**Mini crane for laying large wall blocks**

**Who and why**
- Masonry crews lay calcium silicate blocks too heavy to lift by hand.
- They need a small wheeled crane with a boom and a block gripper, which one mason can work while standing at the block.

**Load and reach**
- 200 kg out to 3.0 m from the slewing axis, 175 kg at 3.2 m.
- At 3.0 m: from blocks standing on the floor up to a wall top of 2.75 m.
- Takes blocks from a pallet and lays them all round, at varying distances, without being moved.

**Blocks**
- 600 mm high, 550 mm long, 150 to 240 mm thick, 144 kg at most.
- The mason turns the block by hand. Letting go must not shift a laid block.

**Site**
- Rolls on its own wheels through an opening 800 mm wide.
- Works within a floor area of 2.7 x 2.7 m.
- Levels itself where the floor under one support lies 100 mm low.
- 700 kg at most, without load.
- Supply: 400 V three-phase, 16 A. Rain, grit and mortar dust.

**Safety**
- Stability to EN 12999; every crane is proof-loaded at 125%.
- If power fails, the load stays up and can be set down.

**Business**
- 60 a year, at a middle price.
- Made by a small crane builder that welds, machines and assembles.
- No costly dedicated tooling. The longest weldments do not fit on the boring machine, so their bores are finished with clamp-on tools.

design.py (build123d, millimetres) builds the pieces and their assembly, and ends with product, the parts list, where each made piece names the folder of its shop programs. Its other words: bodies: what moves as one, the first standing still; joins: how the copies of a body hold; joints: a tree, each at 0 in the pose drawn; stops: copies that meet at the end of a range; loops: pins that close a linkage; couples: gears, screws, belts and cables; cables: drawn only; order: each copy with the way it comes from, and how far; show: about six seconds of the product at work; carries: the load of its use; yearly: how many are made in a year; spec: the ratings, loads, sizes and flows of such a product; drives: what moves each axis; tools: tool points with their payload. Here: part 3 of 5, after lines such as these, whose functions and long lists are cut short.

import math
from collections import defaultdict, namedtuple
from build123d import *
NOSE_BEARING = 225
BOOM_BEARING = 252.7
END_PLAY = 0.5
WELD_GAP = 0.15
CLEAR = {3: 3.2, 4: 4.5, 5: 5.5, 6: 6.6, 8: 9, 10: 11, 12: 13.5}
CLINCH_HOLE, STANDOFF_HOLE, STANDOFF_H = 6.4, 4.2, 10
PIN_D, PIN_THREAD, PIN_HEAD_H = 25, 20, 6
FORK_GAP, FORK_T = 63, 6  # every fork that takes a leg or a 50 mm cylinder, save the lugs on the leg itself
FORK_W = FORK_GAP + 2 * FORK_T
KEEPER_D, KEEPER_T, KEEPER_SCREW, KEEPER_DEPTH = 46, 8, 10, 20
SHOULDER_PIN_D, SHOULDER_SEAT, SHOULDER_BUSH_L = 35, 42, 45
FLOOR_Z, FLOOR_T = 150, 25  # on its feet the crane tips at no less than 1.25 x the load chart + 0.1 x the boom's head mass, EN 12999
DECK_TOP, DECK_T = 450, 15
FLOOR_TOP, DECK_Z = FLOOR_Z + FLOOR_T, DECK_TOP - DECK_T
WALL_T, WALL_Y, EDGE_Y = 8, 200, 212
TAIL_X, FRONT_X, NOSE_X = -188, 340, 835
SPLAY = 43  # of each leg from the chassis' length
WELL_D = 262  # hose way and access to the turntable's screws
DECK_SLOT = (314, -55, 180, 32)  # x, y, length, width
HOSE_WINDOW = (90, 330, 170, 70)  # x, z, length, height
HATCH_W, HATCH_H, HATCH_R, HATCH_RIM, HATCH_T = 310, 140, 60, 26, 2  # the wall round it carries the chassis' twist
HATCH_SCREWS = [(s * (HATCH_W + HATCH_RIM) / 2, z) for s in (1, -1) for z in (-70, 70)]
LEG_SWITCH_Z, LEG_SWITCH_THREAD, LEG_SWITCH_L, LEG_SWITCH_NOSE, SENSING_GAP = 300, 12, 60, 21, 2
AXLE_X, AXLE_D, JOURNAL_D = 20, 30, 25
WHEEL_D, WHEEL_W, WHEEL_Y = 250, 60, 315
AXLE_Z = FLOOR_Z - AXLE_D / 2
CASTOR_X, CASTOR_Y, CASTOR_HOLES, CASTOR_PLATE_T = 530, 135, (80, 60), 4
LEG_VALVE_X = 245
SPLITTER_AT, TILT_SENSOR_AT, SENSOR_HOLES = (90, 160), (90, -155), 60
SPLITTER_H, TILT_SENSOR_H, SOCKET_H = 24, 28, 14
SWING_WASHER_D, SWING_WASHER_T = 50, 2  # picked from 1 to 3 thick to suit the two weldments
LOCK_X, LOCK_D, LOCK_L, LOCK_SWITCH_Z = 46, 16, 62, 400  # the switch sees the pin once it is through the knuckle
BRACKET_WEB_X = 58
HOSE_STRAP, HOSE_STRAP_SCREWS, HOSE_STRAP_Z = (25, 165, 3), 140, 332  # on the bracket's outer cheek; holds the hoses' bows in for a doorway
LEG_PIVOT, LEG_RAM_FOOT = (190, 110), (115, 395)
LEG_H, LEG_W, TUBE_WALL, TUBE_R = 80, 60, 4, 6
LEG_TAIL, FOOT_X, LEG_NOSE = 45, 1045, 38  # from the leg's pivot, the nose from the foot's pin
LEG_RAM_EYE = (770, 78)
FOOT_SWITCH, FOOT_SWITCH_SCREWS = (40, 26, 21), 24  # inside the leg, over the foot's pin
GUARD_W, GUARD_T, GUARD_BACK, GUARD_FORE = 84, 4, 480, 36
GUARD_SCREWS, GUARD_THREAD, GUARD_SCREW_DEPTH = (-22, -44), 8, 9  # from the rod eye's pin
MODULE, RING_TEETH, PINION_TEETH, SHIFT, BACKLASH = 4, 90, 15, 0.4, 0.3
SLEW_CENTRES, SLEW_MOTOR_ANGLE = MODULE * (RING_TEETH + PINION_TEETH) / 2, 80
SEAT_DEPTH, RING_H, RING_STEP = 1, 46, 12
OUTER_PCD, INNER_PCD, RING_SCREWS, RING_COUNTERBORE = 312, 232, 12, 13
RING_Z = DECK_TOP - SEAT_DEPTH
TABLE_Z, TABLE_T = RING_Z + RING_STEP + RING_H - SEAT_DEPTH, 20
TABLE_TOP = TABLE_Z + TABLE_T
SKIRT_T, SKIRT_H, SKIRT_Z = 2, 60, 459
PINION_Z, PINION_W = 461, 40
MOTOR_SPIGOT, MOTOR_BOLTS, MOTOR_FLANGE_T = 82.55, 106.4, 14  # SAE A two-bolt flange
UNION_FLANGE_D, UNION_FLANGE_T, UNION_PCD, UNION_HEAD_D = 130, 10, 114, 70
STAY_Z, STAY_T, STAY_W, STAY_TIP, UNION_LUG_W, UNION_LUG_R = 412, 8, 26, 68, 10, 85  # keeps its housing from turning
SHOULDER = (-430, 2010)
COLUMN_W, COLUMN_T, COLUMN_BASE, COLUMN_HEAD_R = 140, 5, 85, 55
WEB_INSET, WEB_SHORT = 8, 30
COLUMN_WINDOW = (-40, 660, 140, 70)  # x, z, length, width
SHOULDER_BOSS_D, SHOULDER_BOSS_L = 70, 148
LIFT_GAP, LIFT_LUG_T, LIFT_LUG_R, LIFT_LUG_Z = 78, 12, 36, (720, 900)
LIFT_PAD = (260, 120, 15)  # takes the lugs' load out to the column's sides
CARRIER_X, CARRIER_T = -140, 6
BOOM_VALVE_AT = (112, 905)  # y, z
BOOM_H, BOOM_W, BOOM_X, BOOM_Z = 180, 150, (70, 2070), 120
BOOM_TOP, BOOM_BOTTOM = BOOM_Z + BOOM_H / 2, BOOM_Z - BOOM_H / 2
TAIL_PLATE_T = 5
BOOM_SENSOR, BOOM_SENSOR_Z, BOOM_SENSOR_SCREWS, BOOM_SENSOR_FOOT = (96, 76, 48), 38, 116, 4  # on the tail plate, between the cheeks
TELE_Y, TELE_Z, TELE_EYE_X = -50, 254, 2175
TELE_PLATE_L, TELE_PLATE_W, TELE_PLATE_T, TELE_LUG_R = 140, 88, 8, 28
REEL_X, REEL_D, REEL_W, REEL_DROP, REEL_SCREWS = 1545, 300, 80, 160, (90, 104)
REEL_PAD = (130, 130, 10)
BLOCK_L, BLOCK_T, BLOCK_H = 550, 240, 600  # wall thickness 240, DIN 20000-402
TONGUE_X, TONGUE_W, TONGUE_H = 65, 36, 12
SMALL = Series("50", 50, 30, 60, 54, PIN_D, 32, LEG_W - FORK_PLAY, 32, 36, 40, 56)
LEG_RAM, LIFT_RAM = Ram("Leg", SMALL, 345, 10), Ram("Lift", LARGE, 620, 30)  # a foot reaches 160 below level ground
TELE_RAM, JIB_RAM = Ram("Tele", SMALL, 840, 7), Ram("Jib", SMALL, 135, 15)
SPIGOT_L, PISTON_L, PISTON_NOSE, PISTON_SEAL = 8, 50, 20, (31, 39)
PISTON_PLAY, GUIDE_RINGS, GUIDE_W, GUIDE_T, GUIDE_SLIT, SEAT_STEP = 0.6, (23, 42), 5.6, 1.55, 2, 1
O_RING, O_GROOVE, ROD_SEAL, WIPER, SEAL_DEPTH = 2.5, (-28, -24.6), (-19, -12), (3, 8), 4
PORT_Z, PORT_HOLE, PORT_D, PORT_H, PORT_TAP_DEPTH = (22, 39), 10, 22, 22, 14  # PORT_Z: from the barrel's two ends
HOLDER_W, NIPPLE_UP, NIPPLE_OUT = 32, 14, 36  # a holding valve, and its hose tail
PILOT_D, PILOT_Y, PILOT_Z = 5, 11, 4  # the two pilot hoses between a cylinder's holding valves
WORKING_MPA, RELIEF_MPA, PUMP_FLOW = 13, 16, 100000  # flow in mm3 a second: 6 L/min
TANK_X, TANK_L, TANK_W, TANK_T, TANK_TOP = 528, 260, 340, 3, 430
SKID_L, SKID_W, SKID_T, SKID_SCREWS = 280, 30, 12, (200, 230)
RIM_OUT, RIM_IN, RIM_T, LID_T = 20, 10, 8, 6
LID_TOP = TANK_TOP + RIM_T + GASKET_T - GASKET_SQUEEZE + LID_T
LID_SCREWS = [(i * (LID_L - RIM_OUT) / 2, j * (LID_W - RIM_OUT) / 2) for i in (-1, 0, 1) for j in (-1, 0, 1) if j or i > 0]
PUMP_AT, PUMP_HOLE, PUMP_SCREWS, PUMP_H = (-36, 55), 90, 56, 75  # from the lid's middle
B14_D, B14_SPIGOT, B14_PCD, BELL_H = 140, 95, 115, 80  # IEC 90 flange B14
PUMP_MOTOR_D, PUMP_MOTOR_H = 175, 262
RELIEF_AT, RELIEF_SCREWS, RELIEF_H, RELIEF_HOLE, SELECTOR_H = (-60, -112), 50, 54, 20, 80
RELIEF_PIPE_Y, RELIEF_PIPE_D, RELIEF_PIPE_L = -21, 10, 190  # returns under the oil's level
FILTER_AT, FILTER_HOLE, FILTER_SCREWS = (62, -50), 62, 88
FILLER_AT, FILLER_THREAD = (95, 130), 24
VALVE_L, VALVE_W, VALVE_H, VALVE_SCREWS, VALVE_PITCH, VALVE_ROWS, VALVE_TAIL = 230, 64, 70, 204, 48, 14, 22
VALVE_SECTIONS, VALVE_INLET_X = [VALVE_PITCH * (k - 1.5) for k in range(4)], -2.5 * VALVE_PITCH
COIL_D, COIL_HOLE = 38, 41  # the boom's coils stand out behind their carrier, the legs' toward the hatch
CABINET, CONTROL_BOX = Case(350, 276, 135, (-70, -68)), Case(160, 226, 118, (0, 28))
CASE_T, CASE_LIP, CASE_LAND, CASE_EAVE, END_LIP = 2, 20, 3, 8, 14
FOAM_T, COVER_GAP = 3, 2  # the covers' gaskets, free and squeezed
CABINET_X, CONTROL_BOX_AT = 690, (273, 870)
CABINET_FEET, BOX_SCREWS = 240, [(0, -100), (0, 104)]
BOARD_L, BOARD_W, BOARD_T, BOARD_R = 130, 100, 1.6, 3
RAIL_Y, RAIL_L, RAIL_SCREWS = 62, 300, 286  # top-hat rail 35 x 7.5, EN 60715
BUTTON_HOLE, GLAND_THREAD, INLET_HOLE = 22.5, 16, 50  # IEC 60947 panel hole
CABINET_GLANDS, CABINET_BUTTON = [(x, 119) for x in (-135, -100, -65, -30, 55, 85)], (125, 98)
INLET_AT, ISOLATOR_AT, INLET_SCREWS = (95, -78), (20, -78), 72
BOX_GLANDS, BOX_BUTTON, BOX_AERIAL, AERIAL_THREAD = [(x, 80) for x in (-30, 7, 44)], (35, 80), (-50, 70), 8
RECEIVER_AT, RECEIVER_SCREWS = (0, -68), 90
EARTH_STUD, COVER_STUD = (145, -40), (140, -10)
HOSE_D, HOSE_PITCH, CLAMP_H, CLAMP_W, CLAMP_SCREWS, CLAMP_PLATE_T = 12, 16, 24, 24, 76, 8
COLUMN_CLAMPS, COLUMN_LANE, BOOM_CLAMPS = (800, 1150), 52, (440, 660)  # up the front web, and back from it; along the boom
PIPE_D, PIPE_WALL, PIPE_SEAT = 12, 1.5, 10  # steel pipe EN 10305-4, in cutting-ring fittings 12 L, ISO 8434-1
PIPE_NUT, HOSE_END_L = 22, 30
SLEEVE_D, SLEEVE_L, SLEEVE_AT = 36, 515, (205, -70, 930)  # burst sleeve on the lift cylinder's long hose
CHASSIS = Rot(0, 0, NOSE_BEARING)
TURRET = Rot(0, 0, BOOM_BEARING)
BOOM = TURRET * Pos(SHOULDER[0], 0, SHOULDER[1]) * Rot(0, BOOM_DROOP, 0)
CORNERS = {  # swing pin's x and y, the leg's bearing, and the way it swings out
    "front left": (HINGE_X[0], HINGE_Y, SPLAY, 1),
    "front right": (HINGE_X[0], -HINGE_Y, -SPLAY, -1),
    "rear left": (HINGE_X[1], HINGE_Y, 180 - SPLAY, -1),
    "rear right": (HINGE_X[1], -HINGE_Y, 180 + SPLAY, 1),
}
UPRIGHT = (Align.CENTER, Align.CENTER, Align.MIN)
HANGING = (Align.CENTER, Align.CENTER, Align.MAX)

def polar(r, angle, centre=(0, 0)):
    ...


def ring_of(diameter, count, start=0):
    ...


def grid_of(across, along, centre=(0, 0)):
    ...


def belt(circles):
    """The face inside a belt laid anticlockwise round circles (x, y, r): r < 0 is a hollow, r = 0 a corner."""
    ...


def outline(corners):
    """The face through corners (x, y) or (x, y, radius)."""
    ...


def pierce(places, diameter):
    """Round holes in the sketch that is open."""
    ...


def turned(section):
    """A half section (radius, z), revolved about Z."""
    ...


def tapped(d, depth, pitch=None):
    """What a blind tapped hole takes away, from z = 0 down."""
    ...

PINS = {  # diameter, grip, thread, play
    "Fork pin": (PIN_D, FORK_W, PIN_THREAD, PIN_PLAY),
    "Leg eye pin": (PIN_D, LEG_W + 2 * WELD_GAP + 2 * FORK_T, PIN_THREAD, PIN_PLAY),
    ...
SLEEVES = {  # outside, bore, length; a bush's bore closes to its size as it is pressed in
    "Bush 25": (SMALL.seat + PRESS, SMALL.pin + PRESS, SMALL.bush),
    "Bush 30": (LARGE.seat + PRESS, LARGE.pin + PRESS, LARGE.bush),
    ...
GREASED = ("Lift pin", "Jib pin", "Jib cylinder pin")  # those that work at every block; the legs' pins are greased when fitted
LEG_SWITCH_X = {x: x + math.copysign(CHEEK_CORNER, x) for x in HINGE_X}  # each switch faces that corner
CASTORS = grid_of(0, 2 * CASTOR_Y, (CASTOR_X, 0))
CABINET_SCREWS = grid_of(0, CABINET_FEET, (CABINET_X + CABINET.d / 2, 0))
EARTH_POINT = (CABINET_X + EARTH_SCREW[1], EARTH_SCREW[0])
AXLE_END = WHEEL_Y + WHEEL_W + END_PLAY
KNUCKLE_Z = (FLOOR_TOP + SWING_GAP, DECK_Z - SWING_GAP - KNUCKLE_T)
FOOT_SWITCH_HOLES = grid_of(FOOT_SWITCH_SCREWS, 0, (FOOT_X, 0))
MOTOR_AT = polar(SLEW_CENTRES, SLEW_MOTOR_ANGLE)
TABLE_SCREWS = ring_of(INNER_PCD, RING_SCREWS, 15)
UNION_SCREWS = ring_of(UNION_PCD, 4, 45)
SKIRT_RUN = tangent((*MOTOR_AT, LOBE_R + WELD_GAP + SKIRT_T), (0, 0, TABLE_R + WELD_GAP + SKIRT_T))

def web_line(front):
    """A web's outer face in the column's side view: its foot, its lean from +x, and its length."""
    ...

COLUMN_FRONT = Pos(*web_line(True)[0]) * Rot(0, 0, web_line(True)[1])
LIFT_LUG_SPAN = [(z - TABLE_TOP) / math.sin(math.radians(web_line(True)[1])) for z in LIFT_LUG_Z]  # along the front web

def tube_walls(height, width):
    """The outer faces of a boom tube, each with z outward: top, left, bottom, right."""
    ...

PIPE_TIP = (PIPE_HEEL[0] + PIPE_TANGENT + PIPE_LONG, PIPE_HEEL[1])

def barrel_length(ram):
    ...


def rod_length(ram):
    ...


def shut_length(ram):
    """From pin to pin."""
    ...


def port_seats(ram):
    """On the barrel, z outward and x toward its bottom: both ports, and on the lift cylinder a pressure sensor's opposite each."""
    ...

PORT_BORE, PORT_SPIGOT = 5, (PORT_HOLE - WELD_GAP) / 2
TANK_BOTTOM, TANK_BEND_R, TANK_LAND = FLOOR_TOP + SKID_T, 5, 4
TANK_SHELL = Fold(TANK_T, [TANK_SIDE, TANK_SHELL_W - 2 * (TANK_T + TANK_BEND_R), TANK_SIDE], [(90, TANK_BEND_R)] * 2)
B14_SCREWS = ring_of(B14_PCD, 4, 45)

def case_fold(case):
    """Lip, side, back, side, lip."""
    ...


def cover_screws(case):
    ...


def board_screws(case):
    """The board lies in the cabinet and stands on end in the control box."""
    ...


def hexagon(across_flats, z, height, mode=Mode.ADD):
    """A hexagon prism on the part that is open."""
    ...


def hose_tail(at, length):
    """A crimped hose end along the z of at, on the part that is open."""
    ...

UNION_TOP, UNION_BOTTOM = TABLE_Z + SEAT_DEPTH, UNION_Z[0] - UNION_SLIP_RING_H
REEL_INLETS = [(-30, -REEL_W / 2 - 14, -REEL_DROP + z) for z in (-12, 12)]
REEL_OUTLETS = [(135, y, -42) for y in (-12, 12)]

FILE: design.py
def make_hose_reel():
    """Its foot lies on z = 0; the drum turns inside the casing."""
    with BuildPart() as part:
        with BuildSketch():
            RectangleRounded(*REEL_PAD[:2], 10)
            pierce(grid_of(*REEL_SCREWS), CLEAR[8])
        extrude(amount=-6)
        Box(120, REEL_W - 20, 40, align=HANGING)
        with Locations(Pos(0, 0, -REEL_DROP) * Rot(90, 0, 0)):
            add(turned([(0, -REEL_W / 2), (REEL_D / 2, -REEL_W / 2, 14), (REEL_D / 2, REEL_W / 2, 14), (32, REEL_W / 2), (32, REEL_W / 2 + 28), (0, REEL_W / 2 + 28)]))
        with Locations((REEL_OUTLETS[0][0] - 50, 0, REEL_OUTLETS[0][2])):
            Box(100, 50, 30)
        for inlet in REEL_INLETS:
            hose_tail(Pos(*inlet) * Pos(10, 0, 0) * Rot(0, -90, 0), VALVE_TAIL + 10)
    return part.part


MOTOR_GLAND = (PUMP_MOTOR_D / 2 + 60, 0, 85)


def make_pump_motor():
    r = PUMP_MOTOR_D / 2
    with BuildPart() as part:
        add(turned([(0, 30), (12.03, 30), (12.03, -3), (B14_SPIGOT / 2 - 0.02, -3), (B14_SPIGOT / 2 - 0.02, 0), (B14_D / 2, 0), (B14_D / 2, 20), (r - 14, 30), (r - 14, PUMP_MOTOR_H - 85),
                    (r, PUMP_MOTOR_H - 85), (r, PUMP_MOTOR_H, 24), (r - 30, PUMP_MOTOR_H), (r - 30, PUMP_MOTOR_H - 3), (0, PUMP_MOTOR_H - 3)]))
        with Locations((0, 0, 32)):
            with PolarLocations(r - 9, 24):
                Box(14, 4, PUMP_MOTOR_H - 115, align=UPRIGHT)
        with Locations((r + 10, 0, 105)):  # terminal box
            Box(60, 86, 86)
        with Locations(Pos(*MOTOR_GLAND) * Rot(0, 90, 0)):
            Cylinder(10, 20, align=HANGING)
        with Locations(*[Pos(x, y) * Rot(180, 0, 0) for x, y in B14_SCREWS]):
            add(tapped(8, 16), mode=Mode.SUBTRACT)
    return part.part


def keyed_shaft(d, low, high, key_w, key_z):
    """A shaft end with its parallel key, DIN 6885, on the part that is open."""
    with Locations((0, 0, low)):
        Cylinder(d / 2 - 0.01, high - low, align=UPRIGHT)
    with Locations((d / 2, 0, sum(key_z) / 2)):
        Box(0.75 * key_w, key_w - 0.02, key_z[1] - key_z[0])


def make_pump_motor_shaft():
    with BuildPart() as part:
        keyed_shaft(24, -50, 29.9, 8, (-46, -6))
    return part.part


def make_gear_pump_shaft():
    with BuildPart() as part:
        keyed_shaft(12, 0, 29, 4, (18, 28))
        with Locations((0, 0, -20)):
            Cylinder(8, 37, align=UPRIGHT)
    return part.part


def make_bell_housing():
    with BuildPart() as part:
        add(turned([(16, 0), (B14_D / 2, 0), (B14_D / 2, BELL_H), (B14_SPIGOT / 2, BELL_H), (B14_SPIGOT / 2, 16), (16, 16)]))
        with Locations(*B14_SCREWS):
            Hole(CLEAR[8] / 2, 2 * BELL_H)
        with Locations(*grid_of(PUMP_SCREWS, 0)):
            Hole(8 / 2, 17)
    return part.part


def make_coupling():
    with BuildPart() as part:
        add(turned([(6, 17), (26, 17), (26, 40), (24, 40), (24, 46), (26, 46), (26, BELL_H - 3), (12, BELL_H - 3), (12, BELL_H - 50), (6, BELL_H - 50)]))
        with Locations((12, 0, BELL_H - 50)):
            Box(6.6, 8, 50, align=UPRIGHT, mode=Mode.SUBTRACT)
        with Locations((6, 0, 17)):
            Box(3.6, 4, 14, align=UPRIGHT, mode=Mode.SUBTRACT)
    return part.part


PUMP_OUTLET = (0, -26, -45)


def make_gear_pump():
    with BuildPart() as part:
        with BuildSketch():
            RectangleRounded(76, 52, 20)
            pierce(grid_of(PUMP_SCREWS, 0), CLEAR[8])
        extrude(amount=-PUMP_H)
        Cylinder(15.97, 6, align=UPRIGHT)
        Hole(8.03, 20.1)
        with Locations((0, 0, -PUMP_H)):  # suction pipe and strainer
            add(turned([(0, 0), (0, -160), (20, -160), (20, -100), (9, -90), (9, 0)]))
        hose_tail(Pos(*PUMP_OUTLET) * Rot(90, 0, 0), 16)
    return part.part


RELIEF_OUTLETS, FILTER_INLETS = [(-57, y, 36) for y in (-15, 15)], [(-54, y, 36) for y in (-14, 14)]


def make_relief_block():
    with BuildPart() as part:
        with BuildSketch():
            RectangleRounded(70, 60, 3)
            pierce(grid_of(RELIEF_SCREWS, 0), CLEAR[6])
        extrude(amount=RELIEF_H)
        with Locations((0, 0, RELIEF_H)):  # the selector's two coils
            Cylinder(17, SELECTOR_H, align=UPRIGHT)
        with Locations(Pos(0, -30, 25) * Rot(90, 0, 0)):  # relief cartridge
            Cylinder(11, 30, align=UPRIGHT)
        hose_tail(Rot(180, 0, 0), VALVE_TAIL)
        with Locations((0, RELIEF_PIPE_Y)):
            Cylinder(RELIEF_PIPE_D / 2, RELIEF_PIPE_L, align=HANGING)
        for outlet in RELIEF_OUTLETS:
            hose_tail(Pos(*outlet) * Rot(0, -90, 0) * Pos(0, 0, -VALVE_TAIL), VALVE_TAIL)
    return part.part


def make_return_filter():
    with BuildPart() as part:
        with BuildSketch():
            add(belt([(FILTER_SCREWS / 2, 0, 9), (0, 0, 36), (-FILTER_SCREWS / 2, 0, 9), (0, 0, 36)]))
            pierce(grid_of(FILTER_SCREWS, 0), CLEAR[6])
        extrude(amount=10)
        add(turned([(0, -190), (10, -190), (10, -130), (FILTER_HOLE / 2 - 1, -120), (FILTER_HOLE / 2 - 1, 0), (33, 10), (33, 60, 5), (0, 60)]))
        for inlet in FILTER_INLETS:
            hose_tail(Pos(*inlet) * Rot(0, -90, 0) * Pos(0, 0, -VALVE_TAIL - 4), VALVE_TAIL + 4)
    return part.part


def make_filler_cap():
    return turned([(0, -150), (2.5, -150), (2.5, -10), (FILLER_THREAD / 2, -10), (FILLER_THREAD / 2, 0), (16, 0), (16, 10), (22, 12), (22, 36, 6), (0, 36)])


def valve_body(coil_seat):
    """Lies on z = 0, with the work ports on top and the coils' plug at the +x end. Each stem ends in a hand override."""
    r = COIL_D / 2
    with BuildPart() as part:
        Box(VALVE_L, VALVE_W, VALVE_H, align=UPRIGHT)
        for x in VALVE_SECTIONS:
            with Locations(Pos(x, 0, 0) * coil_seat):
                add(turned([(0, 0), (r, 0), (r, 19), (r - 3, 19), (r - 3, 21), (r, 21), (r, 40), (8, 40), (8, 46), (4, 46), (4, 54), (0, 54)]))
            for y in (-VALVE_ROWS, VALVE_ROWS):
                hose_tail(Pos(x, y, VALVE_H), VALVE_TAIL)
        with Locations(Pos(VALVE_L / 2, 0, VALVE_H / 2) * Rot(0, 90, 0)):
            Cylinder(13, VALVE_TAIL, align=UPRIGHT)
        with Locations(*[Pos(x, y) * Rot(180, 0, 0) for x, y in grid_of(VALVE_SCREWS, 0)]):
            add(tapped(8, 18), mode=Mode.SUBTRACT)
    return part.part


def make_valve_bank():
    """The boom's: coils through the carrier, supply and return at the -x end."""
    with BuildPart() as part:
        add(valve_body(Rot(180, 0, 0)))
        for y in (-VALVE_ROWS, VALVE_ROWS):
            hose_tail(Pos(-VALVE_L / 2, y, VALVE_H / 2) * Rot(0, -90, 0), VALVE_TAIL)
    return part.part


def make_leg_valve_bank():
    """Coils toward +y, supply and return on top of the inlet section."""
    with BuildPart() as part:
        add(valve_body(Pos(0, VALVE_W / 2, VALVE_H / 2) * Rot(-90, 0, 0)))
        with Locations((-VALVE_L / 2, 0)):
            Box(VALVE_PITCH / 2, VALVE_W, VALVE_H, align=(Align.MAX, Align.CENTER, Align.MIN))
        for y in (-VALVE_ROWS, VALVE_ROWS):
            hose_tail(Pos(VALVE_INLET_X, y, VALVE_H), VALVE_TAIL)
    return part.part


LOCK_SWITCH_NOSE = (FORK_W - LOCK_D) / 2 - SENSING_GAP


def make_barrel_switch(face):
    """Its nut stands on z = 0, and it senses at z = face."""
    tail = face - math.copysign(LEG_SWITCH_L, face)
    with BuildPart() as part:
        add(turned([(0, tail), (LEG_SWITCH_THREAD / 2, tail), (LEG_SWITCH_THREAD / 2, face), (0, face)]))
        hexagon(17, 0, 4)
    return part.part


def sensor_case(size, sockets, screw_pitch=SENSOR_HOLES):
    """Screwed from below, with M12 sockets on top."""
    with BuildPart() as part:
        with BuildSketch():
            RectangleRounded(*size[:2], 6)
        extrude(amount=size[2])
        for x, y in sockets:
            with Locations((x, y, size[2])):
                Cylinder(6, SOCKET_H, align=UPRIGHT)
        with Locations(*[Pos(x, y) * Rot(180, 0, 0) for x, y in grid_of(screw_pitch, 0)]):
            add(tapped(5, 12), mode=Mode.SUBTRACT)
    return part.part


SPLITTER_SOCKETS = [(18 * (k - 3), y) for y in (10, -10) for k in range(7)]


def make_sensor_splitter():
    return sensor_case((130, 44, SPLITTER_H), SPLITTER_SOCKETS)


def make_tilt_sensor():
    return sensor_case((80, 36, TILT_SENSOR_H), [(0, 0)])


def make_foot_switch():
    return sensor_case(FOOT_SWITCH, [], FOOT_SWITCH_SCREWS)


BOOM_SENSOR_PLUG = (0, -BOOM_SENSOR[1] / 2 - SOCKET_H, BOOM_SENSOR[2] - 14)


def make_boom_sensor():
    """Stands on z = 0; its wire leaves through its foot."""
    with BuildPart() as part:
        with BuildSketch():
            RectangleRounded(BOOM_SENSOR_SCREWS + 14, BOOM_SENSOR[1], 6)
            pierce(grid_of(BOOM_SENSOR_SCREWS, 0), CLEAR[5])
        extrude(amount=BOOM_SENSOR_FOOT)
        with BuildSketch():
            RectangleRounded(*BOOM_SENSOR[:2], 10)
        extrude(amount=BOOM_SENSOR[2])
        with Locations(Pos(*BOOM_SENSOR_PLUG) * Rot(-90, 0, 0)):
            Cylinder(6, SOCKET_H + 1, align=UPRIGHT)
    return part.part


def make_hat_rail():
    half = [(13.5, 0), (13.5, 6.5), (17.5, 6.5), (17.5, 7.5), (12.5, 7.5), (12.5, 1)]
    with BuildPart() as part:
        with BuildSketch(Plane.YZ):
            add(outline(half + [(-y, z) for y, z in reversed(half)]))
        extrude(amount=RAIL_L / 2, both=True)
        with Locations(*grid_of(RAIL_SCREWS, 0)):
            Hole(CLEAR[5] / 2, 2)
    return part.part


RAIL_GEAR = {  # width, height, depth, and the place on the rail
    "Power supply": (40, 120, 110, -114), "Safety relay": (22, 100, 105, -82), "Contactor": (45, 78, 86, -48),
    "Motor breaker": (45, 90, 78, 44), "Residual-current device": (70, 84, 70, 102),
}


def make_rail_gear(name):
    """Terminals on the two shoulders; the foot clips behind the rail's lips."""
    width, height, depth, _ = RAIL_GEAR[name]
    half = [(17.6, 7.5), (17.6, 6.45), (17, 6.45), (17.6, 4), (height / 2, 4), (height / 2, depth - 22), (22.5, depth - 22), (22.5, depth)]
    with BuildPart() as part:
        with BuildSketch(Plane.YZ):
            add(outline(half + [(-y, z) for y, z in reversed(half)]))
        extrude(amount=width / 2, both=True)
    return part.part


def make_stop_button():
    """Mushroom head for a 22.5 mm panel hole, with its threaded neck toward -z."""
    return turned([(0, -14), (11, -14), (11, 0), (15, 0), (15, 8), (9, 8), (9, 18), (20, 18), (20, 30, 8), (0, 30)])


def make_contact_block():
    with BuildPart() as part:
        Box(36, 36, 44, align=UPRIGHT)
        Hole(11, 14)
    return part.part


def panel_flange():
    with BuildSketch() as sketch:
        RectangleRounded(66, INLET_SCREWS + 16, 8)
        pierce(grid_of(0, INLET_SCREWS), CLEAR[5])
    return sketch.sketch


def make_isolator():
    with BuildPart() as part:
        extrude(panel_flange(), 5)
        Cylinder(INLET_HOLE / 2 - 1, 46, align=HANGING)
        Hole(3.03, 20)
    return part.part


def make_isolator_knob():
    with BuildPart() as part:
        add(turned([(0, -19.9), (3, -19.9), (3, 5.1), (22, 5.1), (22, 11, 3), (0, 11)]))
        with BuildSketch(Plane.XY.offset(11)):
            SlotOverall(38, 10, rotation=90)
        extrude(amount=16)
    return part.part


def make_mains_inlet():
    with BuildPart() as part:
        extrude(panel_flange(), 5)
        add(turned([(0, -30), (INLET_HOLE / 2 - 1, -30), (INLET_HOLE / 2 - 1, 0), (30, 5), (30, 48), (28, 48), (28, 10), (0, 10)]))
        with Locations((0, 0, 10)):
            with PolarLocations(13.25, 5):  # IEC 60309, 16 A, 3P + N + E
                Cylinder(2.5, 34, align=UPRIGHT)
    return part.part


def make_radio_receiver():
    with BuildPart() as part:
        with BuildSketch():
            RectangleRounded(RECEIVER_SCREWS + 12, 44, 3)
            pierce(grid_of(RECEIVER_SCREWS, 0), CLEAR[3])
        extrude(amount=BOARD_T)
        Box(RECEIVER_SCREWS - 14, 44, 26, align=UPRIGHT)
    return part.part


def make_aerial():
    return turned([(0, -10), (AERIAL_THREAD / 2, -10), (AERIAL_THREAD / 2, 0), (8, 0), (8, 12), (4, 20), (3, 70), (0, 70)])


def make_aerial_nut():
    with BuildPart() as part:
        hexagon(13, 0, 4)
        Hole(AERIAL_THREAD / 2, 10)
    return part.part


def make_block():
    """Calcium silicate block: two tongues on one end, two grooves in the other."""
    with BuildPart() as part:
        with BuildSketch():
            Rectangle(BLOCK_T, BLOCK_L)
            for x in (-TONGUE_X, TONGUE_X):
                for y, mode in ((BLOCK_L / 2, Mode.ADD), (-BLOCK_L / 2, Mode.SUBTRACT)):
                    with Locations((x, y)):
                        Trapezoid(TONGUE_W, TONGUE_H, 70, align=(Align.CENTER, Align.MIN), mode=mode)
        extrude(amount=-BLOCK_H)
    return part.part


# ================================================================ Where each copy goes, what holds it, and in which order
FLIP = Rot(180, 0, 0)
places, bodies, joins = defaultdict(list), {"chassis": []}, []
order, joints, loops, stops, drives, flows, pilots = [], [], [], [], [], [], []
# Every nut on a pin is self-locking. Keepers' and slewing ring's screws, pistons, glands, rod eyes and the swivel's stem are tightened with thread locker.


def upright(y):
    """A plate drawn in side view, with its thickness from y toward -y."""
    return Pos(0, y, 0) * Rot(90, 0, 0)


def facing(x):
    """A plate drawn in front view, with its thickness from x toward +x."""
    return Pos(x, 0, 0) * Rot(0, 90, 0) * Rot(0, 0, 90)


def side_view(point):
    return Pos(point[0], 0, point[1])


def pair(gap, thickness):
    """The two plates of a fork, each with the side that it comes from."""
    return (upright(gap / 2 + thickness), -1), (upright(-gap / 2), 1)


def spot(frame, x=0, y=0, z=0):
    return [round(v, 3) for v in (frame * Pos(x, y, z)).position]


def way(frame, x=0, y=0, z=0):
    return [round(v, 6) for v in ((frame * Pos(x, y, z)).position - frame.position).normalized()]


def put(steps, name, body, at, come=(0, 0, 1), travel=60, **fast):
    """One copy at its place. It comes in along its own come; fast names its joins."""
    places[name].append(at)
    copy = f"{name}-{len(places[name])}"
    bodies.setdefault(body, []).append(copy)
    joins.extend([copy, other, how] for how, others in fast.items() for other in others)
    steps.append({"put": [copy], "from": way(at, *come), "travel": travel})
    return copy


def led(steps, frame, *moves):
    """The last step's way in: moves lead from its place outward, in frame."""
    steps[-1] = {"put": steps[-1]["put"], "path": [[round(v * math.hypot(*move), 3) for v in way(frame, *move)] for move in moves]}


def together(steps):
    """The last two copies are one bought unit."""
    second = steps.pop()
    steps[-1]["put"] += second["put"]


def bring(steps, name, built, frame, *moves):
    """A group that is built aside."""
    steps += [{"group": name, "steps": built}, {"put": [f"@{name}"]}]
    led(steps, frame, *moves)


def screws(steps, name, body, frame, spots):
    return [put(steps, name, body, frame * Pos(*at), travel=int(name.split("x")[-1]) + 5) for at in spots]


def pinned(steps, name, body, centre, side=1):
    """A pin through the fork round centre, its head toward side * y, with its nut or keeper."""
    _, grip, thread, _ = PINS[name]
    at = centre * Rot(-90 * side, 0, 0) * Pos(0, 0, grip / 2)
    copy = put(steps, name, body, at, travel=grip + 35)
    end = at * Pos(0, 0, -grip - END_PLAY) * FLIP
    put(steps, f"Nut M{thread}", body, end, travel=30) if thread else kept(steps, body, end)
    if name in GREASED:
        put(steps, "Grease nipple", body, at * Pos(0, 0, PIN_HEAD_H), travel=10)
    return copy


def kept(steps, body, at):
    put(steps, "Keeper", body, at, travel=10)
    screws(steps, "Screw M10x25", body, at, [(0, 0, KEEPER_T)])


def bushed(steps, name, body, centre, seat, offset=0):
    """A bush pressed into seat along the y of centre."""
    length = SLEEVES[name][2]
    return put(steps, name, body, centre * upright(offset + length / 2), (0, 0, -1 if offset > 0 else 1), length + 10, press=[seat])


def joint(name, kind, on, moves, frame, axis, span=None, **more):
    joints.append({"name": name, "type": kind, "on": on, "moves": moves, "at": spot(frame), "axis": way(frame, *axis), **({"range": list(span)} if span else {}), **more})

def cylinder(ram, frame, foot, head, barrel_body, rod_body, ports, aims, *way_in):
    """Builds a cylinder and brings it between two pins of frame's side view; ports turns the barrel, aims its two hose tails."""
    s, steps, length = ram.series, [], math.dist(foot, head)
    axis = frame * side_view(foot) * Rot(0, math.degrees(math.atan2(head[0] - foot[0], head[1] - foot[1])), 0)
    tube, end = axis * Pos(0, 0, s.base) * Rot(0, 0, ports), barrel_length(ram)
    barrel = put(steps, f"{ram.name} barrel", barrel_body, tube)
    bottom = put(steps, f"Cylinder bottom {s.name}", barrel_body, axis, (0, 0, -1), weld=[barrel])
    seats = [tube * seat for seat in port_seats(ram)]
    for seat in seats:
        put(steps, "Port boss", barrel_body, seat, weld=[barrel])
    bushed(steps, f"Bush {s.pin}", barrel_body, axis, bottom)

    ram_steps, shoulder = [], axis * Pos(0, 0, length - s.reach - rod_length(ram))
    piston = put(ram_steps, f"Piston {s.name}", rod_body, shoulder * Pos(0, 0, -PISTON_L))
    seal = put(ram_steps, f"Piston seal {s.name}", rod_body, shoulder * Pos(0, 0, -PISTON_L), (0, 0, -1))
    for z, come in zip(GUIDE_RINGS, (-1, 1)):
        put(ram_steps, f"Guide ring {s.name}", rod_body, shoulder * Pos(0, 0, z - PISTON_L), (0, 0, come))
    rod = put(ram_steps, f"{ram.name} rod", rod_body, shoulder)
    bring(steps, f"{rod} with piston", ram_steps, axis, (0, 0, end + 20))

    gland_steps, mouth = [], tube * Pos(0, 0, end)
    gland = put(gland_steps, f"Gland {s.name}", barrel_body, mouth)
    put(gland_steps, f"Gland ring {s.name}", barrel_body, mouth * Pos(0, 0, sum(O_GROOVE) / 2), (0, 0, -1))
    put(gland_steps, f"Rod seal {s.name}", barrel_body, mouth)
    put(gland_steps, f"Wiper {s.name}", barrel_body, mouth)
    bring(steps, f"{gland} with seals", gland_steps, axis, (0, 0, length - end + 50))

    eye_at = axis * Location(Plane((0, 0, length), x_dir=(0, 0, 1), z_dir=(0, -1, 0)))
    eye = put(steps, f"Rod eye {s.name}", rod_body, eye_at, (1, 0, 0))
    bushed(steps, f"Bush {s.pin}", rod_body, axis * Pos(0, 0, length), eye)
    for seat in seats[2:]:
        put(steps, "Pressure sensor", barrel_body, seat * Pos(0, 0, PORT_H), travel=15)
    tails = [seat * Pos(0, 0, PORT_H) * Rot(0, 0, aim) for seat, aim in zip(seats, aims)]
    bring(order, f"{barrel} with its parts", steps, frame, *way_in)
    valves = [put(order, "Holding valve", barrel_body, tail, travel=30) for tail in tails]
    pilots.extend((barrel_body, [(seat * Pos(end * HOLDER_W / 2, y, PORT_H + PILOT_Z)).position for seat, end in zip(seats, (-1, 1))]) for y in (-PILOT_Y, PILOT_Y))
    if ram is LIFT_RAM:  # from each port to its side of the piston
        for seat in seats[:2]:
            flows.append({"of": "oil", "bar": 10 * RELIEF_MPA, "in": spot(seat, z=2), "out": spot(seat, z=(s.bore - s.outer) / 2 - 2), "bore": PORT_BORE - 1})
    shut, area, ring = shut_length(ram) - length, math.pi * s.bore ** 2 / 4, math.pi * (s.bore ** 2 - s.rod ** 2) / 4
    loaded = ring if ram is TELE_RAM else area  # the side of the piston that works against the load
    drive = {"by": [barrel, rod], "rated": round(WORKING_MPA * loaded, -2), "peak": round(RELIEF_MPA * loaded, -2), "speed": round(PUMP_FLOW / area), "brake": True}
    return dict(axis=axis, eye=eye_at, drive=drive, sealed=[seal, barrel], span=(shut, shut + ram.stroke), ends=([piston, bottom], [piston, gland]),
                valves=valves, tails=[tail * Pos(NIPPLE_OUT, 0, NIPPLE_UP) for tail in tails])


def linked(hinge, name, built, on, link, frame, pivot, foot, head):
    """A hinge at pivot of frame's side view, and the cylinder that turns it. The stroke ends its range."""
    bearing = lambda a, b: math.degrees(math.atan2(b[1] - a[1], b[0] - a[0]))
    arm, base, length = math.dist(pivot, head), math.dist(pivot, foot), math.dist(foot, head)
    opening = lambda run: math.degrees(math.acos((arm ** 2 + base ** 2 - (length + run) ** 2) / (2 * arm * base)))
    sense = math.copysign(1, math.sin(math.radians(bearing(pivot, head) - bearing(pivot, foot))))
    ends = [sense * (opening(run) - opening(0)) for run in built["span"]]
    leans = [bearing(foot, polar(arm, bearing(pivot, head) + ends[0] + (ends[1] - ends[0]) * k / 40, pivot)) - bearing(foot, head) for k in range(41)]
    joint(hinge, "hinge", on, link, frame * side_view(pivot), (0, -1, 0), sorted(round(end, 3) for end in ends), holds_by=built["sealed"])
    joint(f"{name} barrel", "hinge", on, f"{name} barrel", built["axis"], (0, -1, 0), (round(min(leans), 2), round(max(leans), 2)))
    joint(f"{name} rod", "slide", f"{name} barrel", f"{name} rod", built["axis"], (0, 0, 1), [round(run, 2) for run in built["span"]])
    stops.extend({"joint": hinge, "at": round(end, 3), "between": between} for end, between in zip(ends, built["ends"]))
    drives.append({"joint": f"{name} rod", **built["drive"]})
    loops.append({"between": [f"{name} rod", link], "at": spot(built["eye"]), "axis": way(built["eye"], 0, 0, 1)})


def build_chassis():
    frame, body, middle = [], "chassis", Pos(0, 0, (FLOOR_TOP + DECK_Z) / 2)
    floor = put(frame, "Floor", body, CHASSIS * Pos(0, 0, FLOOR_Z))
    put(frame, "Axle", body, CHASSIS * Pos(AXLE_X, 0, AXLE_Z) * Rot(90, 0, 0), (0, -1, 0), weld=[floor])
    walls = [put(frame, "Side wall", body, CHASSIS * at, (0, 1, 0), weld=[floor]) for at, _ in pair(2 * (WALL_Y - WALL_T), WALL_T)]
    rear = CHASSIS * middle * facing(TAIL_X + WEB_INSET)
    walls += [put(frame, name, body, at, (0, 1, 0), 300, weld=[floor, *walls]) for name, at in (("Front wall", CHASSIS * middle * facing(FRONT_X - WALL_T)), ("Rear wall", rear))]
    put(frame, "Union stay", body, CHASSIS * Pos(0, 0, STAY_Z), (1, 0, 0), weld=walls[3:])
    deck = put(frame, "Deck", body, CHASSIS * Pos(0, 0, DECK_Z), weld=walls)
    order.extend(frame)
    put(order, "Deck slot trim", body, CHASSIS * Pos(*DECK_SLOT[:2], DECK_TOP) * Rot(0, 0, 90), travel=25, snap=[deck])
    for wall, side in zip(walls, (1, -1)):
        put(order, "Side window trim", body, CHASSIS * Pos(HOSE_WINDOW[0], side * WALL_Y, HOSE_WINDOW[1]) * Rot(-90 * side, 0, 0), travel=25, snap=[wall])

    under = CHASSIS * Pos(0, 0, FLOOR_Z)
    for name, (x, y) in (("Sensor splitter", SPLITTER_AT), ("Tilt sensor", TILT_SENSOR_AT)):
        put(order, name, body, CHASSIS * Pos(x, y, FLOOR_TOP))
        led(order, CHASSIS, (0, -y / 2, 110), (-400, 0, 0))
        screws(order, "Screw M5x35", body, under * Pos(x, y) * FLIP, grid_of(SENSOR_HOLES, 0))
    put(order, "Leg valve bank", body, LEG_VALVES)
    led(order, CHASSIS, (0, 0, 90), (-560, 0, 0))
    screws(order, "Screw M8x40", body, LEG_VALVES * Pos(0, 0, -FLOOR_T) * FLIP, grid_of(VALVE_SCREWS, 0))
    for x, y, _, _ in CORNERS.values():
        put(order, "Leg switch", body, CHASSIS * Pos(LEG_SWITCH_X[x], math.copysign(WALL_Y, y), LEG_SWITCH_Z) * Rot(-math.copysign(90, y), 0, 0), travel=45)
    put(order, "Hatch", body, rear * Pos(0, 0, -HATCH_T), (0, 0, -1))
    screws(order, "Button screw M6x10", body, rear * Pos(0, 0, -HATCH_T) * FLIP, HATCH_SCREWS)


def build_wheels():
    body = "chassis"
    for side, turn in (("left", -90), ("right", 90)):
        hub = CHASSIS * Pos(AXLE_X, 0, AXLE_Z) * Rot(turn, 0, 0)
        put(order, "Wheel", f"{side} wheel", hub * Pos(0, 0, WHEEL_Y), travel=80)
        kept(order, body, hub * Pos(0, 0, AXLE_END))
        joint(f"{side} wheel", "hinge", body, f"{side} wheel", hub * Pos(0, 0, WHEEL_Y + WHEEL_W / 2), (0, 0, 1))
    for side, (x, y) in zip(("right", "left"), CASTORS):
        at = CHASSIS * Pos(x, y, FLOOR_Z)
        put(order, "Castor plate", body, at, (0, 0, -1))
        put(order, "Castor wheel", f"{side} castor", at)
        together(order)
        for x, y in grid_of(*CASTOR_HOLES):
            screws(order, "Screw M8x20", body, at * Pos(0, 0, -CASTOR_PLATE_T) * FLIP, [(x, -y)])
            led(order, at, (0, 0, -21), (0, 2 * y, 0))
        joint(f"{side} castor", "hinge", body, f"{side} castor", at * Pos(0, 0, -19), (0, 0, 1))


LEG_VALVES = CHASSIS * Pos(LEG_VALVE_X, 0, FLOOR_TOP) * Rot(0, 0, 90)
LEG_TAILS = {}


def build_leg(corner):
    x, y, bearing, out = CORNERS[corner]
    frame, bracket, leg, foot = CHASSIS * Pos(x, y) * Rot(0, 0, bearing), f"{corner} bracket", f"{corner} leg", f"{corner} foot"
    steps = []
    web = put(steps, "Bracket web", bracket, frame * Pos(0, 0, (FLOOR_TOP + DECK_Z) / 2) * facing(BRACKET_WEB_X))
    knuckles = [put(steps, "Knuckle", bracket, frame * Pos(0, 0, z), (0, 0, up), weld=[web]) for z, up in zip(KNUCKLE_Z, (-1, 1))]
    for at, come in pair(FORK_GAP, FORK_T):
        put(steps, "Bracket cheek", bracket, frame * at, (0, 0, come), weld=[web, *knuckles])
    lock_switch = frame * Pos(LOCK_X, out * FORK_W / 2, LOCK_SWITCH_Z) * Rot(-90 * out, 0, 0)
    put(steps, "Lock switch", bracket, lock_switch, travel=35)
    strap = frame * Pos(0, out * FORK_W / 2, HOSE_STRAP_Z) * Rot(-90 * out, 0, 0)
    put(steps, "Hose strap", bracket, strap)
    screws(steps, "Button screw M6x10", bracket, strap, [(*hole, HOSE_STRAP[2]) for hole in grid_of(0, HOSE_STRAP_SCREWS)])
    bring(order, bracket, steps, frame, (150, 0, 0))
    for z in (FLOOR_TOP, DECK_Z - SWING_WASHER_T):
        put(order, "Swing washer", "chassis", frame * Pos(0, 0, z), (0, out, 0), 100)
    pinned(order, "Swing pin", "chassis", frame * Pos(0, 0, (FLOOR_Z + DECK_TOP) / 2) * Rot(90, 0, 0))
    lock_at = frame * Pos(LOCK_X, 0, DECK_TOP)
    put(order, "Lock pin", f"{corner} lock", lock_at)

    steps, root = [], frame * side_view(LEG_PIVOT)
    tube = put(steps, "Leg tube", leg, root)
    boss = put(steps, "Leg boss", leg, root * upright(LEG_W / 2), travel=70, weld=[tube])
    for at, come in pair(LEG_W + 2 * WELD_GAP, FORK_T):
        put(steps, "Leg lug", leg, root * at, (0, 0, come), weld=[tube])
    bushed(steps, "Bush 25", leg, root, boss)
    put(steps, "Foot switch", leg, root * Pos(FOOT_X, 0, LEG_H / 2 - TUBE_WALL) * FLIP, (1, 0, 0), 70)
    screws(steps, "Button screw M5x12", leg, root * Pos(0, 0, LEG_H / 2), FOOT_SWITCH_HOLES)
    bring(order, leg, steps, frame, (150, 0, 0))
    pinned(order, "Fork pin", bracket, root, out)

    steps, ankle = [], root * Pos(FOOT_X, 0, 0)
    pad = put(steps, "Foot pad", foot, ankle * Pos(0, 0, -LEG_PIVOT[1]))
    for at, _ in pair(FORK_GAP, FORK_T):
        put(steps, "Foot ear", foot, ankle * at, (0, 1, 0), weld=[pad])
    bring(order, foot, steps, frame, (150, 0, 0))
    pinned(order, "Fork pin", foot, ankle, out)

    head = (LEG_PIVOT[0] + LEG_RAM_EYE[0], LEG_PIVOT[1] + LEG_RAM_EYE[1])
    built = cylinder(LEG_RAM, frame, LEG_RAM_FOOT, head, f"{corner} barrel", f"{corner} rod", 90 * out, (0, 0), (0, 0, 300))
    pinned(order, "Fork pin", bracket, frame * side_view(LEG_RAM_FOOT), out)
    pinned(order, "Leg eye pin", leg, frame * side_view(head), out)
    on_eye = built["eye"] * Pos(0, SMALL.eye_r, 0) * Rot(-90, 0, 0)
    put(order, "Cylinder guard", f"{corner} rod", on_eye)
    screws(order, "Screw M8x12", f"{corner} rod", on_eye, [(x, 0, GUARD_T) for x in GUARD_SCREWS])

    joint(f"{corner} lock", "slide", "chassis", f"{corner} lock", lock_at, (0, 0, 1), (0, LOCK_L + 2), comes_out=True)
    joint(f"{corner} swing", "hinge", "chassis", bracket, frame * Pos(0, 0, LEG_SWITCH_Z), (0, 0, -out), (0, SPLAY), after={f"{corner} lock": LOCK_L + 2, f"{corner} lift": 20})
    linked(f"{corner} lift", corner, built, bracket, leg, frame, LEG_PIVOT, LEG_RAM_FOOT, head)
    joint(foot, "hinge", leg, foot, ankle, (0, -1, 0), slack=True)
    LEG_TAILS[corner] = frame, built["tails"], lock_switch


LID = CHASSIS * Pos(TANK_X, 0, LID_TOP)
BELL = LID * Pos(*PUMP_AT)


def build_power_pack():
    steps, body, frame = [], "chassis", CHASSIS * Pos(TANK_X, 0, 0)
    shell = put(steps, "Tank shell", body, frame * Pos(0, 0, TANK_BOTTOM) * Rot(0, 0, 90) * lying(TANK_SHELL, 1))
    ends = [put(steps, "Tank end", body, frame * facing(x), (0, 0, come), weld=[shell]) for x, come in ((TANK_L / 2 - TANK_T, 1), (-TANK_L / 2, -1))]
    put(steps, "Tank rim", body, frame * Pos(0, 0, TANK_TOP), weld=[shell, *ends])
    for x, _ in grid_of(SKID_SCREWS[0], 0):
        put(steps, "Tank skid", body, frame * Pos(x, 0, FLOOR_TOP), (0, 0, -1), weld=[shell])
    drain = frame * Pos(0, 0, TANK_BOTTOM) * FLIP
    put(steps, "Port boss", body, drain, weld=[shell])
    put(steps, "Drain plug", body, drain * Pos(0, 0, PORT_H), travel=15)
    bring(order, "tank", steps, frame, (0, 0, 320))
    screws(order, "Screw M8x35", body, frame * Pos(0, 0, FLOOR_Z) * FLIP, grid_of(*SKID_SCREWS))
    put(order, "Tank gasket", body, frame * Pos(0, 0, TANK_TOP + RIM_T))

    steps = []
    put(steps, "Tank lid", body, LID * Pos(0, 0, -LID_T))
    put(steps, "Bell housing", body, BELL)
    put(steps, "Gear pump", body, BELL, (0, 0, -1))
    put(steps, "Gear pump shaft", "pump shaft", BELL)
    together(steps)
    screws(steps, "Screw M8x90", body, BELL * Pos(0, 0, -PUMP_H) * FLIP, grid_of(PUMP_SCREWS, 0))
    put(steps, "Coupling", "pump shaft", BELL, travel=70)
    put(steps, "Pump motor", body, BELL * Pos(0, 0, BELL_H))
    put(steps, "Pump motor shaft", "pump shaft", BELL * Pos(0, 0, BELL_H))
    together(steps)
    joint("pump", "hinge", body, "pump shaft", BELL * Pos(0, 0, BELL_H), (0, 0, 1))
    screws(steps, "Screw M8x100", body, BELL * Pos(0, 0, -LID_T) * FLIP, B14_SCREWS)
    put(steps, "Relief block", body, LID * Pos(*RELIEF_AT), travel=RELIEF_PIPE_L + 10)
    screws(steps, "Screw M6x60", body, LID * Pos(*RELIEF_AT, RELIEF_H), grid_of(RELIEF_SCREWS, 0))
    put(steps, "Return filter", body, LID * Pos(*FILTER_AT), travel=200)
    screws(steps, "Screw M6x16", body, LID * Pos(*FILTER_AT, 10), grid_of(FILTER_SCREWS, 0))
    put(steps, "Filler cap", body, LID * Pos(*FILLER_AT), travel=160)
    bring(order, "power pack", steps, frame, (0, 0, 300))
    screws(order, "Screw M6x16", body, LID, LID_SCREWS)


def lying(fold, k):
    """Lays the middle of a fold's k-th straight on the origin."""
    return (fold.frames[k] * Pos(fold.starts[k] + fold.straights[k] / 2, 0, 0)).inverse()


CABINET_AT = CHASSIS * Pos(0, 0, FLOOR_TOP + CASE_T + CABINET.h / 2) * facing(CABINET_X)
CONTROL_BOX_FRAME = TURRET * Pos(0, *CONTROL_BOX_AT) * facing(CARRIER_X)


def case_ends(case, frame):
    """Roof and floor, each with z downward and y out of the back wall."""
    return [frame * Pos(0, y, 0) * Rot(90, 0, 0) * Pos(0, 0, -CASE_T) for y in (case.h / 2, -case.h / 2 - CASE_T)]


def build_case(name, case, body, frame):
    """The welded case with its clinch parts and its valve driver."""
    steps, back = [], frame * Pos(0, 0, CASE_T)
    shell = put(steps, f"{name} shell", body, frame * lying(case_fold(case), 2))
    for x, y in cover_screws(case):
        put(steps, "Clinch nut", body, frame * Pos(x, y, case.d - CASE_T) * FLIP, press=[shell])
        led(steps, frame, (0, 0, -10), (0, y, 0))
    roof, floor = [put(steps, f"{name} {end}", body, at, (0, 0, come), weld=[shell]) for end, at, come in zip(("roof", "floor"), case_ends(case, frame), (-1, 1))]
    for end, side in ((roof, 1), (floor, -1)):
        put(steps, f"{name} lip", body, frame * Pos(0, side * (case.h - END_LIP) / 2, case.d - CASE_T), weld=[end, shell])
    for x, y in board_screws(case):
        put(steps, "Standoff", body, frame * Pos(x, y), (0, 0, -1), 15, press=[shell])
    put(steps, "Valve driver board", body, frame * Pos(*case.board, STANDOFF_H) * Rot(0, 0, 0 if case is CABINET else 90), travel=case.d)
    screws(steps, "Screw M3x8", body, frame * Pos(0, 0, STANDOFF_H + BOARD_T), board_screws(case))
    return steps, back, shell, floor


def build_cover(name, case, body, frame):
    """The cover with its foam gasket, and the frame of its outer face."""
    steps, inside = [], frame * Pos(0, 0, case.d + COVER_GAP)
    cover = put(steps, f"{name} cover", body, inside)
    put(steps, f"{name} gasket", body, inside * Pos(0, 0, -FOAM_T), (0, 0, -1), glue=[cover])
    return steps, cover, inside * Pos(0, 0, CASE_T)


def through_wall(steps, name, nut, body, outside, front=0):
    """A gland, button or aerial on a wall's outer face; its nut or contact block comes in through the case's open front, along front * y."""
    put(steps, name, body, outside, travel=20)
    put(steps, nut, body, outside * Pos(0, 0, -CASE_T) * FLIP, travel=15)
    if front:
        led(steps, outside, (0, 0, -END_LIP - 4), (0, 100 * front, 0))
    return outside


def build_cabinet():
    body, frame = "chassis", CABINET_AT
    steps, back, shell, floor = build_case("Cabinet", CABINET, body, frame)
    roof_at, floor_at = case_ends(CABINET, frame)
    for x, y in grid_of(CABINET_FEET, 0, (0, CABINET.d / 2)):
        put(steps, "Clinch nut", body, floor_at * Pos(x, y) * FLIP, press=[floor])
        led(steps, floor_at, (0, 0, -END_LIP - 4), (0, 100, 0))
    for x, y in grid_of(RAIL_SCREWS, 0, (0, RAIL_Y)):
        put(steps, "Clinch nut", body, frame * Pos(x, y) * FLIP, travel=10, press=[shell])
    put(steps, "Earth stud", body, frame * Pos(*EARTH_STUD), (0, 0, -1), 15, press=[shell])
    put(steps, "Earth nut", body, back * Pos(*EARTH_STUD), travel=CABINET.d)
    rail_at = back * Pos(0, RAIL_Y)
    rail = put(steps, "Hat rail", body, rail_at, travel=CABINET.d)
    screws(steps, "Button screw M5x6", body, rail_at * Pos(0, 0, 1), grid_of(RAIL_SCREWS, 0))
    for name, (width, _, _, x) in RAIL_GEAR.items():
        for k in range(2 if name == "Contactor" else 1):
            put(steps, name, body, rail_at * Pos(x + k * (width + 1), 0), travel=CABINET.d, snap=[rail])
    for at in CABINET_GLANDS:
        through_wall(steps, "Cable gland", "Gland nut", body, roof_at * Pos(*at) * FLIP, -1)
    through_wall(steps, "Stop button", "Contact block", body, roof_at * Pos(*CABINET_BUTTON) * FLIP, -1)
    screws(order, "Button screw M6x10", body, CHASSIS * Pos(0, 0, FLOOR_TOP), [EARTH_POINT])
    bring(order, "cabinet", steps, CHASSIS, (0, 0, 320))
    screws(order, "Screw M5x30", body, CHASSIS * Pos(0, 0, FLOOR_Z) * FLIP, CABINET_SCREWS)

    steps, cover, front = build_cover("Cabinet", CABINET, body, frame)
    put(steps, "Earth stud", body, front * Pos(*COVER_STUD) * FLIP, (0, 0, -1), 15, press=[cover])
    put(steps, "Earth nut", body, front * Pos(*COVER_STUD, -CASE_T) * FLIP, travel=15)
    flange_screws = grid_of(0, INLET_SCREWS, INLET_AT) + grid_of(0, INLET_SCREWS, ISOLATOR_AT)
    for x, y in flange_screws:
        put(steps, "Clinch nut", body, front * Pos(x, y, -CASE_T) * FLIP, travel=10, press=[cover])
    put(steps, "Mains inlet", body, front * Pos(*INLET_AT))
    switch = [put(steps, name, holder, front * Pos(*ISOLATOR_AT)) for name, holder in (("Isolator", body), ("Isolator knob", "isolator knob"))]
    together(steps)
    screws(steps, "Button screw M5x10", body, front * Pos(0, 0, 5), flange_screws)
    bring(order, "cabinet cover", steps, frame, (0, 0, 80))
    screws(order, "Button screw M5x8", body, front, cover_screws(CABINET))
    joint("isolator", "hinge", body, "isolator knob", front * Pos(*ISOLATOR_AT), (0, 0, 1), (0, 90), holds_by=switch)


SLEW_MOTOR = TURRET * Pos(*MOTOR_AT, TABLE_TOP) * Rot(0, 0, SLEW_MOTOR_ANGLE - 180)
BOOM_VALVES = TURRET * Pos(0, *BOOM_VALVE_AT) * facing(CARRIER_X) * Rot(0, 0, 90)
RING_PHASE = (BOOM_BEARING + SLEW_MOTOR_ANGLE - NOSE_BEARING + 180 / RING_TEETH) % (360 / RING_TEETH)  # a gap faces the pinion


COLUMN_RUN = TURRET * upright(0) * COLUMN_FRONT * Rot(-90, 0, 0)  # x up the front web, z back from it
COLUMN_CLAMP_SEATS = [COLUMN_RUN * Pos(along, COLUMN_W / 2, COLUMN_LANE) * Rot(-90, 0, 0) for along in COLUMN_CLAMPS]


def clamped(body, seat):
    put(order, "Hose clamp", body, seat * Pos(0, 0, CLAMP_PLATE_T))
    screws(order, "Screw M6x30", body, seat * Pos(0, 0, CLAMP_PLATE_T + CLAMP_H), grid_of(0, CLAMP_SCREWS))


def build_column():
    body = "column"
    put(order, "Slewing ring outer", "chassis", CHASSIS * Pos(0, 0, RING_Z))
    put(order, "Slewing ring inner", body, TURRET * Pos(0, 0, RING_Z + RING_STEP))
    together(order)
    screws(order, "Screw M12x45", "chassis", CHASSIS * Pos(0, 0, RING_Z + RING_H - RING_COUNTERBORE), ring_of(OUTER_PCD, RING_SCREWS))

    steps = []
    table = put(steps, "Turntable", body, TURRET * Pos(0, 0, TABLE_Z))
    (x0, y0), (x1, y1) = SKIRT_RUN
    seam = TURRET * Pos((x0 + x1) / 2, (y0 + y1) / 2, SKIRT_Z + SKIRT_H / 2) * Rot(0, 0, math.degrees(math.atan2(y1 - y0, x1 - x0))) * Rot(-90, 0, 0)
    guard = put(steps, "Gear guard", body, seam, (0, 1, 0), weld=[table])
    put(steps, "Guard floor", body, TURRET * Rot(0, 0, SLEW_MOTOR_ANGLE) * Pos(0, 0, SKIRT_Z - SKIRT_T), (0, 0, -1), weld=[guard])
    webs = []
    for name, front in (("Column front", True), ("Column back", False)):
        foot, lean, _ = web_line(front)
        lift = COLUMN_T * abs(math.cos(math.radians(lean))) if front else 0
        webs.append(put(steps, name, body, TURRET * side_view(foot) * Rot(0, -lean, 0) * Pos(lift / math.sin(math.radians(lean)), 0, 0 if front else -COLUMN_T), (1, 0, 0), weld=[table]))
    sides = [put(steps, name, body, TURRET * at, (0, 0, come), weld=[table, *webs]) for name, (at, come) in zip(("Column window side", "Column plain side"), pair(COLUMN_W - 2 * COLUMN_T, COLUMN_T))]
    boss = put(steps, "Shoulder boss", body, TURRET * side_view(SHOULDER) * Rot(0, -135, 0) * upright(SHOULDER_BOSS_L / 2), travel=160, weld=sides)
    pad = put(steps, "Lift foot pad", body, COLUMN_RUN * Pos(sum(LIFT_LUG_SPAN) / 2, 0, -LIFT_PAD[2]), (0, 0, -1), weld=webs[:1])
    for at, _ in pair(LIFT_GAP, LIFT_LUG_T):
        put(steps, "Lift foot lug", body, TURRET * at, (1, 0, 0), weld=[pad])
    for at in COLUMN_CLAMP_SEATS:
        put(steps, "Clamp plate", body, at, weld=sides[:1])
    put(steps, "Valve carrier", body, TURRET * facing(CARRIER_X - CARRIER_T), (1, 0, 0), weld=sides[:1])
    for side in (1, -1):
        bushed(steps, "Bush 35", body, TURRET * side_view(SHOULDER), boss, side * (SHOULDER_BOSS_L - SHOULDER_BUSH_L - 1) / 2)
    put(steps, "Grease nipple", body, TURRET * side_view(SHOULDER) * Rot(0, -45, 0) * Pos(0, 0, SLEEVES["Shoulder boss"][0] / 2), travel=10)
    window = TURRET * side_view(COLUMN_WINDOW) * Rot(0, -web_line(True)[1], 0) * Pos(0, COLUMN_W / 2, 0) * Rot(-90, 0, 0)
    put(steps, "Column window trim", body, window, travel=20, snap=sides[:1])
    put(steps, "Rotary union spindle", body, TURRET, (0, 0, -1))
    put(steps, "Rotary union housing", "chassis", CHASSIS)
    together(steps)
    for x, y in UNION_SCREWS:
        screws(steps, "Screw M6x25", body, TURRET * Pos(0, 0, UNION_TOP - UNION_FLANGE_T) * FLIP, [(x, -y)])
        led(steps, TURRET, (0, 0, -30), (x, y, 0), (0, 0, -230))
    bring(order, "column", steps, TURRET, (0, 0, 260))
    for hole in TABLE_SCREWS:  # from below, through the well and past the axle
        x, y, _ = spot(CHASSIS.inverse() * TURRET * Pos(*hole))
        screws(order, "Screw M12x60", body, CHASSIS * Pos(x, y, RING_Z + RING_STEP) * FLIP, [(0, 0)])
        led(order, CHASSIS, (0, 0, -120), (-WELL_D / 6 - x, math.copysign(WELL_D / 3, y) - y, 0), (0, 0, -280))

    steps, pinion_at = [], SLEW_MOTOR * Pos(0, 0, PINION_Z - TABLE_TOP)
    motor = put(steps, "Slew motor", body, SLEW_MOTOR)
    shaft = put(steps, "Slew motor shaft", "pinion", SLEW_MOTOR)
    together(steps)
    put(steps, "Pinion", "pinion", pinion_at, (0, 0, -1))
    kept(steps, "pinion", pinion_at * FLIP)
    bring(order, "slew drive", steps, TURRET, (0, 0, 90))
    screws(order, "Screw M12x30", body, SLEW_MOTOR * Pos(0, 0, MOTOR_FLANGE_T), grid_of(0, MOTOR_BOLTS))
    # The slew is endless: oil and current cross it in the rotary union
    joint("slew", "hinge", "chassis", body, TURRET * Pos(0, 0, RING_Z + RING_H / 2), (0, 0, 1))
    joint("pinion", "hinge", body, "pinion", SLEW_MOTOR, (0, 0, 1))
    drives.append({"joint": "slew", "by": [motor, shaft], "rated": 1000, "peak": 1800, "speed": 8, "brake": True})

    for seat in COLUMN_CLAMP_SEATS:
        clamped(body, seat)
    put(order, "Valve bank", body, BOOM_VALVES)
    screws(order, "Screw M8x20", body, BOOM_VALVES * Pos(0, 0, -CARRIER_T) * FLIP, grid_of(VALVE_SCREWS, 0))
    frame = CONTROL_BOX_FRAME
    steps, back, shell, _ = build_case("Control box", CONTROL_BOX, body, frame)
    roof_at, floor_at = case_ends(CONTROL_BOX, frame)
    for x, y in grid_of(RECEIVER_SCREWS, 0, RECEIVER_AT):
        put(steps, "Standoff", body, frame * Pos(x, y), (0, 0, -1), 15, press=[shell])
    put(steps, "Radio receiver", body, frame * Pos(*RECEIVER_AT, STANDOFF_H), travel=CONTROL_BOX.d)
    screws(steps, "Screw M3x8", body, frame * Pos(*RECEIVER_AT, STANDOFF_H + BOARD_T), grid_of(RECEIVER_SCREWS, 0))
    bring(order, "control box", steps, frame, (0, 0, 150))
    screws(order, "Button screw M6x8", body, back, BOX_SCREWS)
    for at in BOX_GLANDS:
        through_wall(order, "Cable gland", "Gland nut", body, floor_at * Pos(*at, CASE_T), 1)
    through_wall(order, "Stop button", "Contact block", body, roof_at * Pos(*BOX_BUTTON) * FLIP, -1)
    through_wall(order, "Aerial", "Aerial nut", body, roof_at * Pos(*BOX_AERIAL) * FLIP, -1)
    steps, _, front = build_cover("Control box", CONTROL_BOX, body, frame)
    bring(order, "control box cover", steps, frame, (0, 0, 60))
    screws(order, "Button screw M5x8", body, front, cover_screws(CONTROL_BOX))


BOOM_AXIS = BOOM * Pos(0, 0, BOOM_Z)
REEL = BOOM * Pos(REEL_X, 0, BOOM_BOTTOM - REEL_PAD[2])
SLEEVE = TURRET * Pos(*SLEEVE_AT) * Rot(0, -5, 0)
BOOM_CLAMP_SEATS = [BOOM_AXIS * tube_walls(BOOM_H, BOOM_W)[3] * Pos(x, 0) for x in BOOM_CLAMPS]
BOOM_TAILS = {}


def tele_lugs(steps, name, body, x, tube_top, tube):
    plate = put(steps, "Tele plate", body, BOOM * Pos(x + (TELE_PLATE_L - 90) / 2, TELE_Y, tube_top), weld=[tube])
    for at, _ in pair(FORK_GAP, FORK_T):
        put(steps, name, body, BOOM * Pos(x, TELE_Y, TELE_Z) * at, (0, 1, 0), weld=[plate])


def boom_tube(steps, body, height, lower, upper):
    """Two channels, each a name and its fold, welded edge to edge."""
    at = [BOOM_AXIS * Rot(turn, 0, 0) * Pos(0, 0, -height / 2) * Rot(0, 0, -90) * lying(fold, 1) for turn, (_, fold) in ((0, lower), (180, upper))]
    bottom = put(steps, lower[0], body, at[0])
    top = put(steps, upper[0], body, at[1], weld=[bottom])
    led(steps, BOOM, (0, 0, 60))
    return bottom, top


BOOM_SENSOR_AT = BOOM_AXIS * facing(BOOM_X[0] - TAIL_PLATE_T) * Pos(0, BOOM_SENSOR_Z) * Rot(0, 180, 0)


def reel_pipes(valves, tails):
    """Each is rolled into its hose's lane. The front one is turned end for end, to clear a block under the raised boom."""
    ends = []
    for valve, tail, (_, y, _), front in zip(valves, tails, REEL_OUTLETS, (False, True)):
        seat = tail * Rot(-math.degrees(math.asin(y / PIPE_TIP[1])), 0, 0) * Pos(-PIPE_SEAT, 0, 0)
        tip = seat * side_view(PIPE_TIP)
        pipe = put(order, "Reel pipe", "jib barrel", tip * Rot(0, 180, 0) if front else seat, crimp=[valve])
        led(order, tail, (PIPE_SEAT + 2, 0, 0), (0, 0, 60))
        put(order, "Hose end", "jib barrel", tip * Rot(0, 90, 0), travel=PIPE_SEAT + 5, crimp=[pipe])
        ends.append(tip * Pos(HOSE_END_L, 0, 0))
    return ends
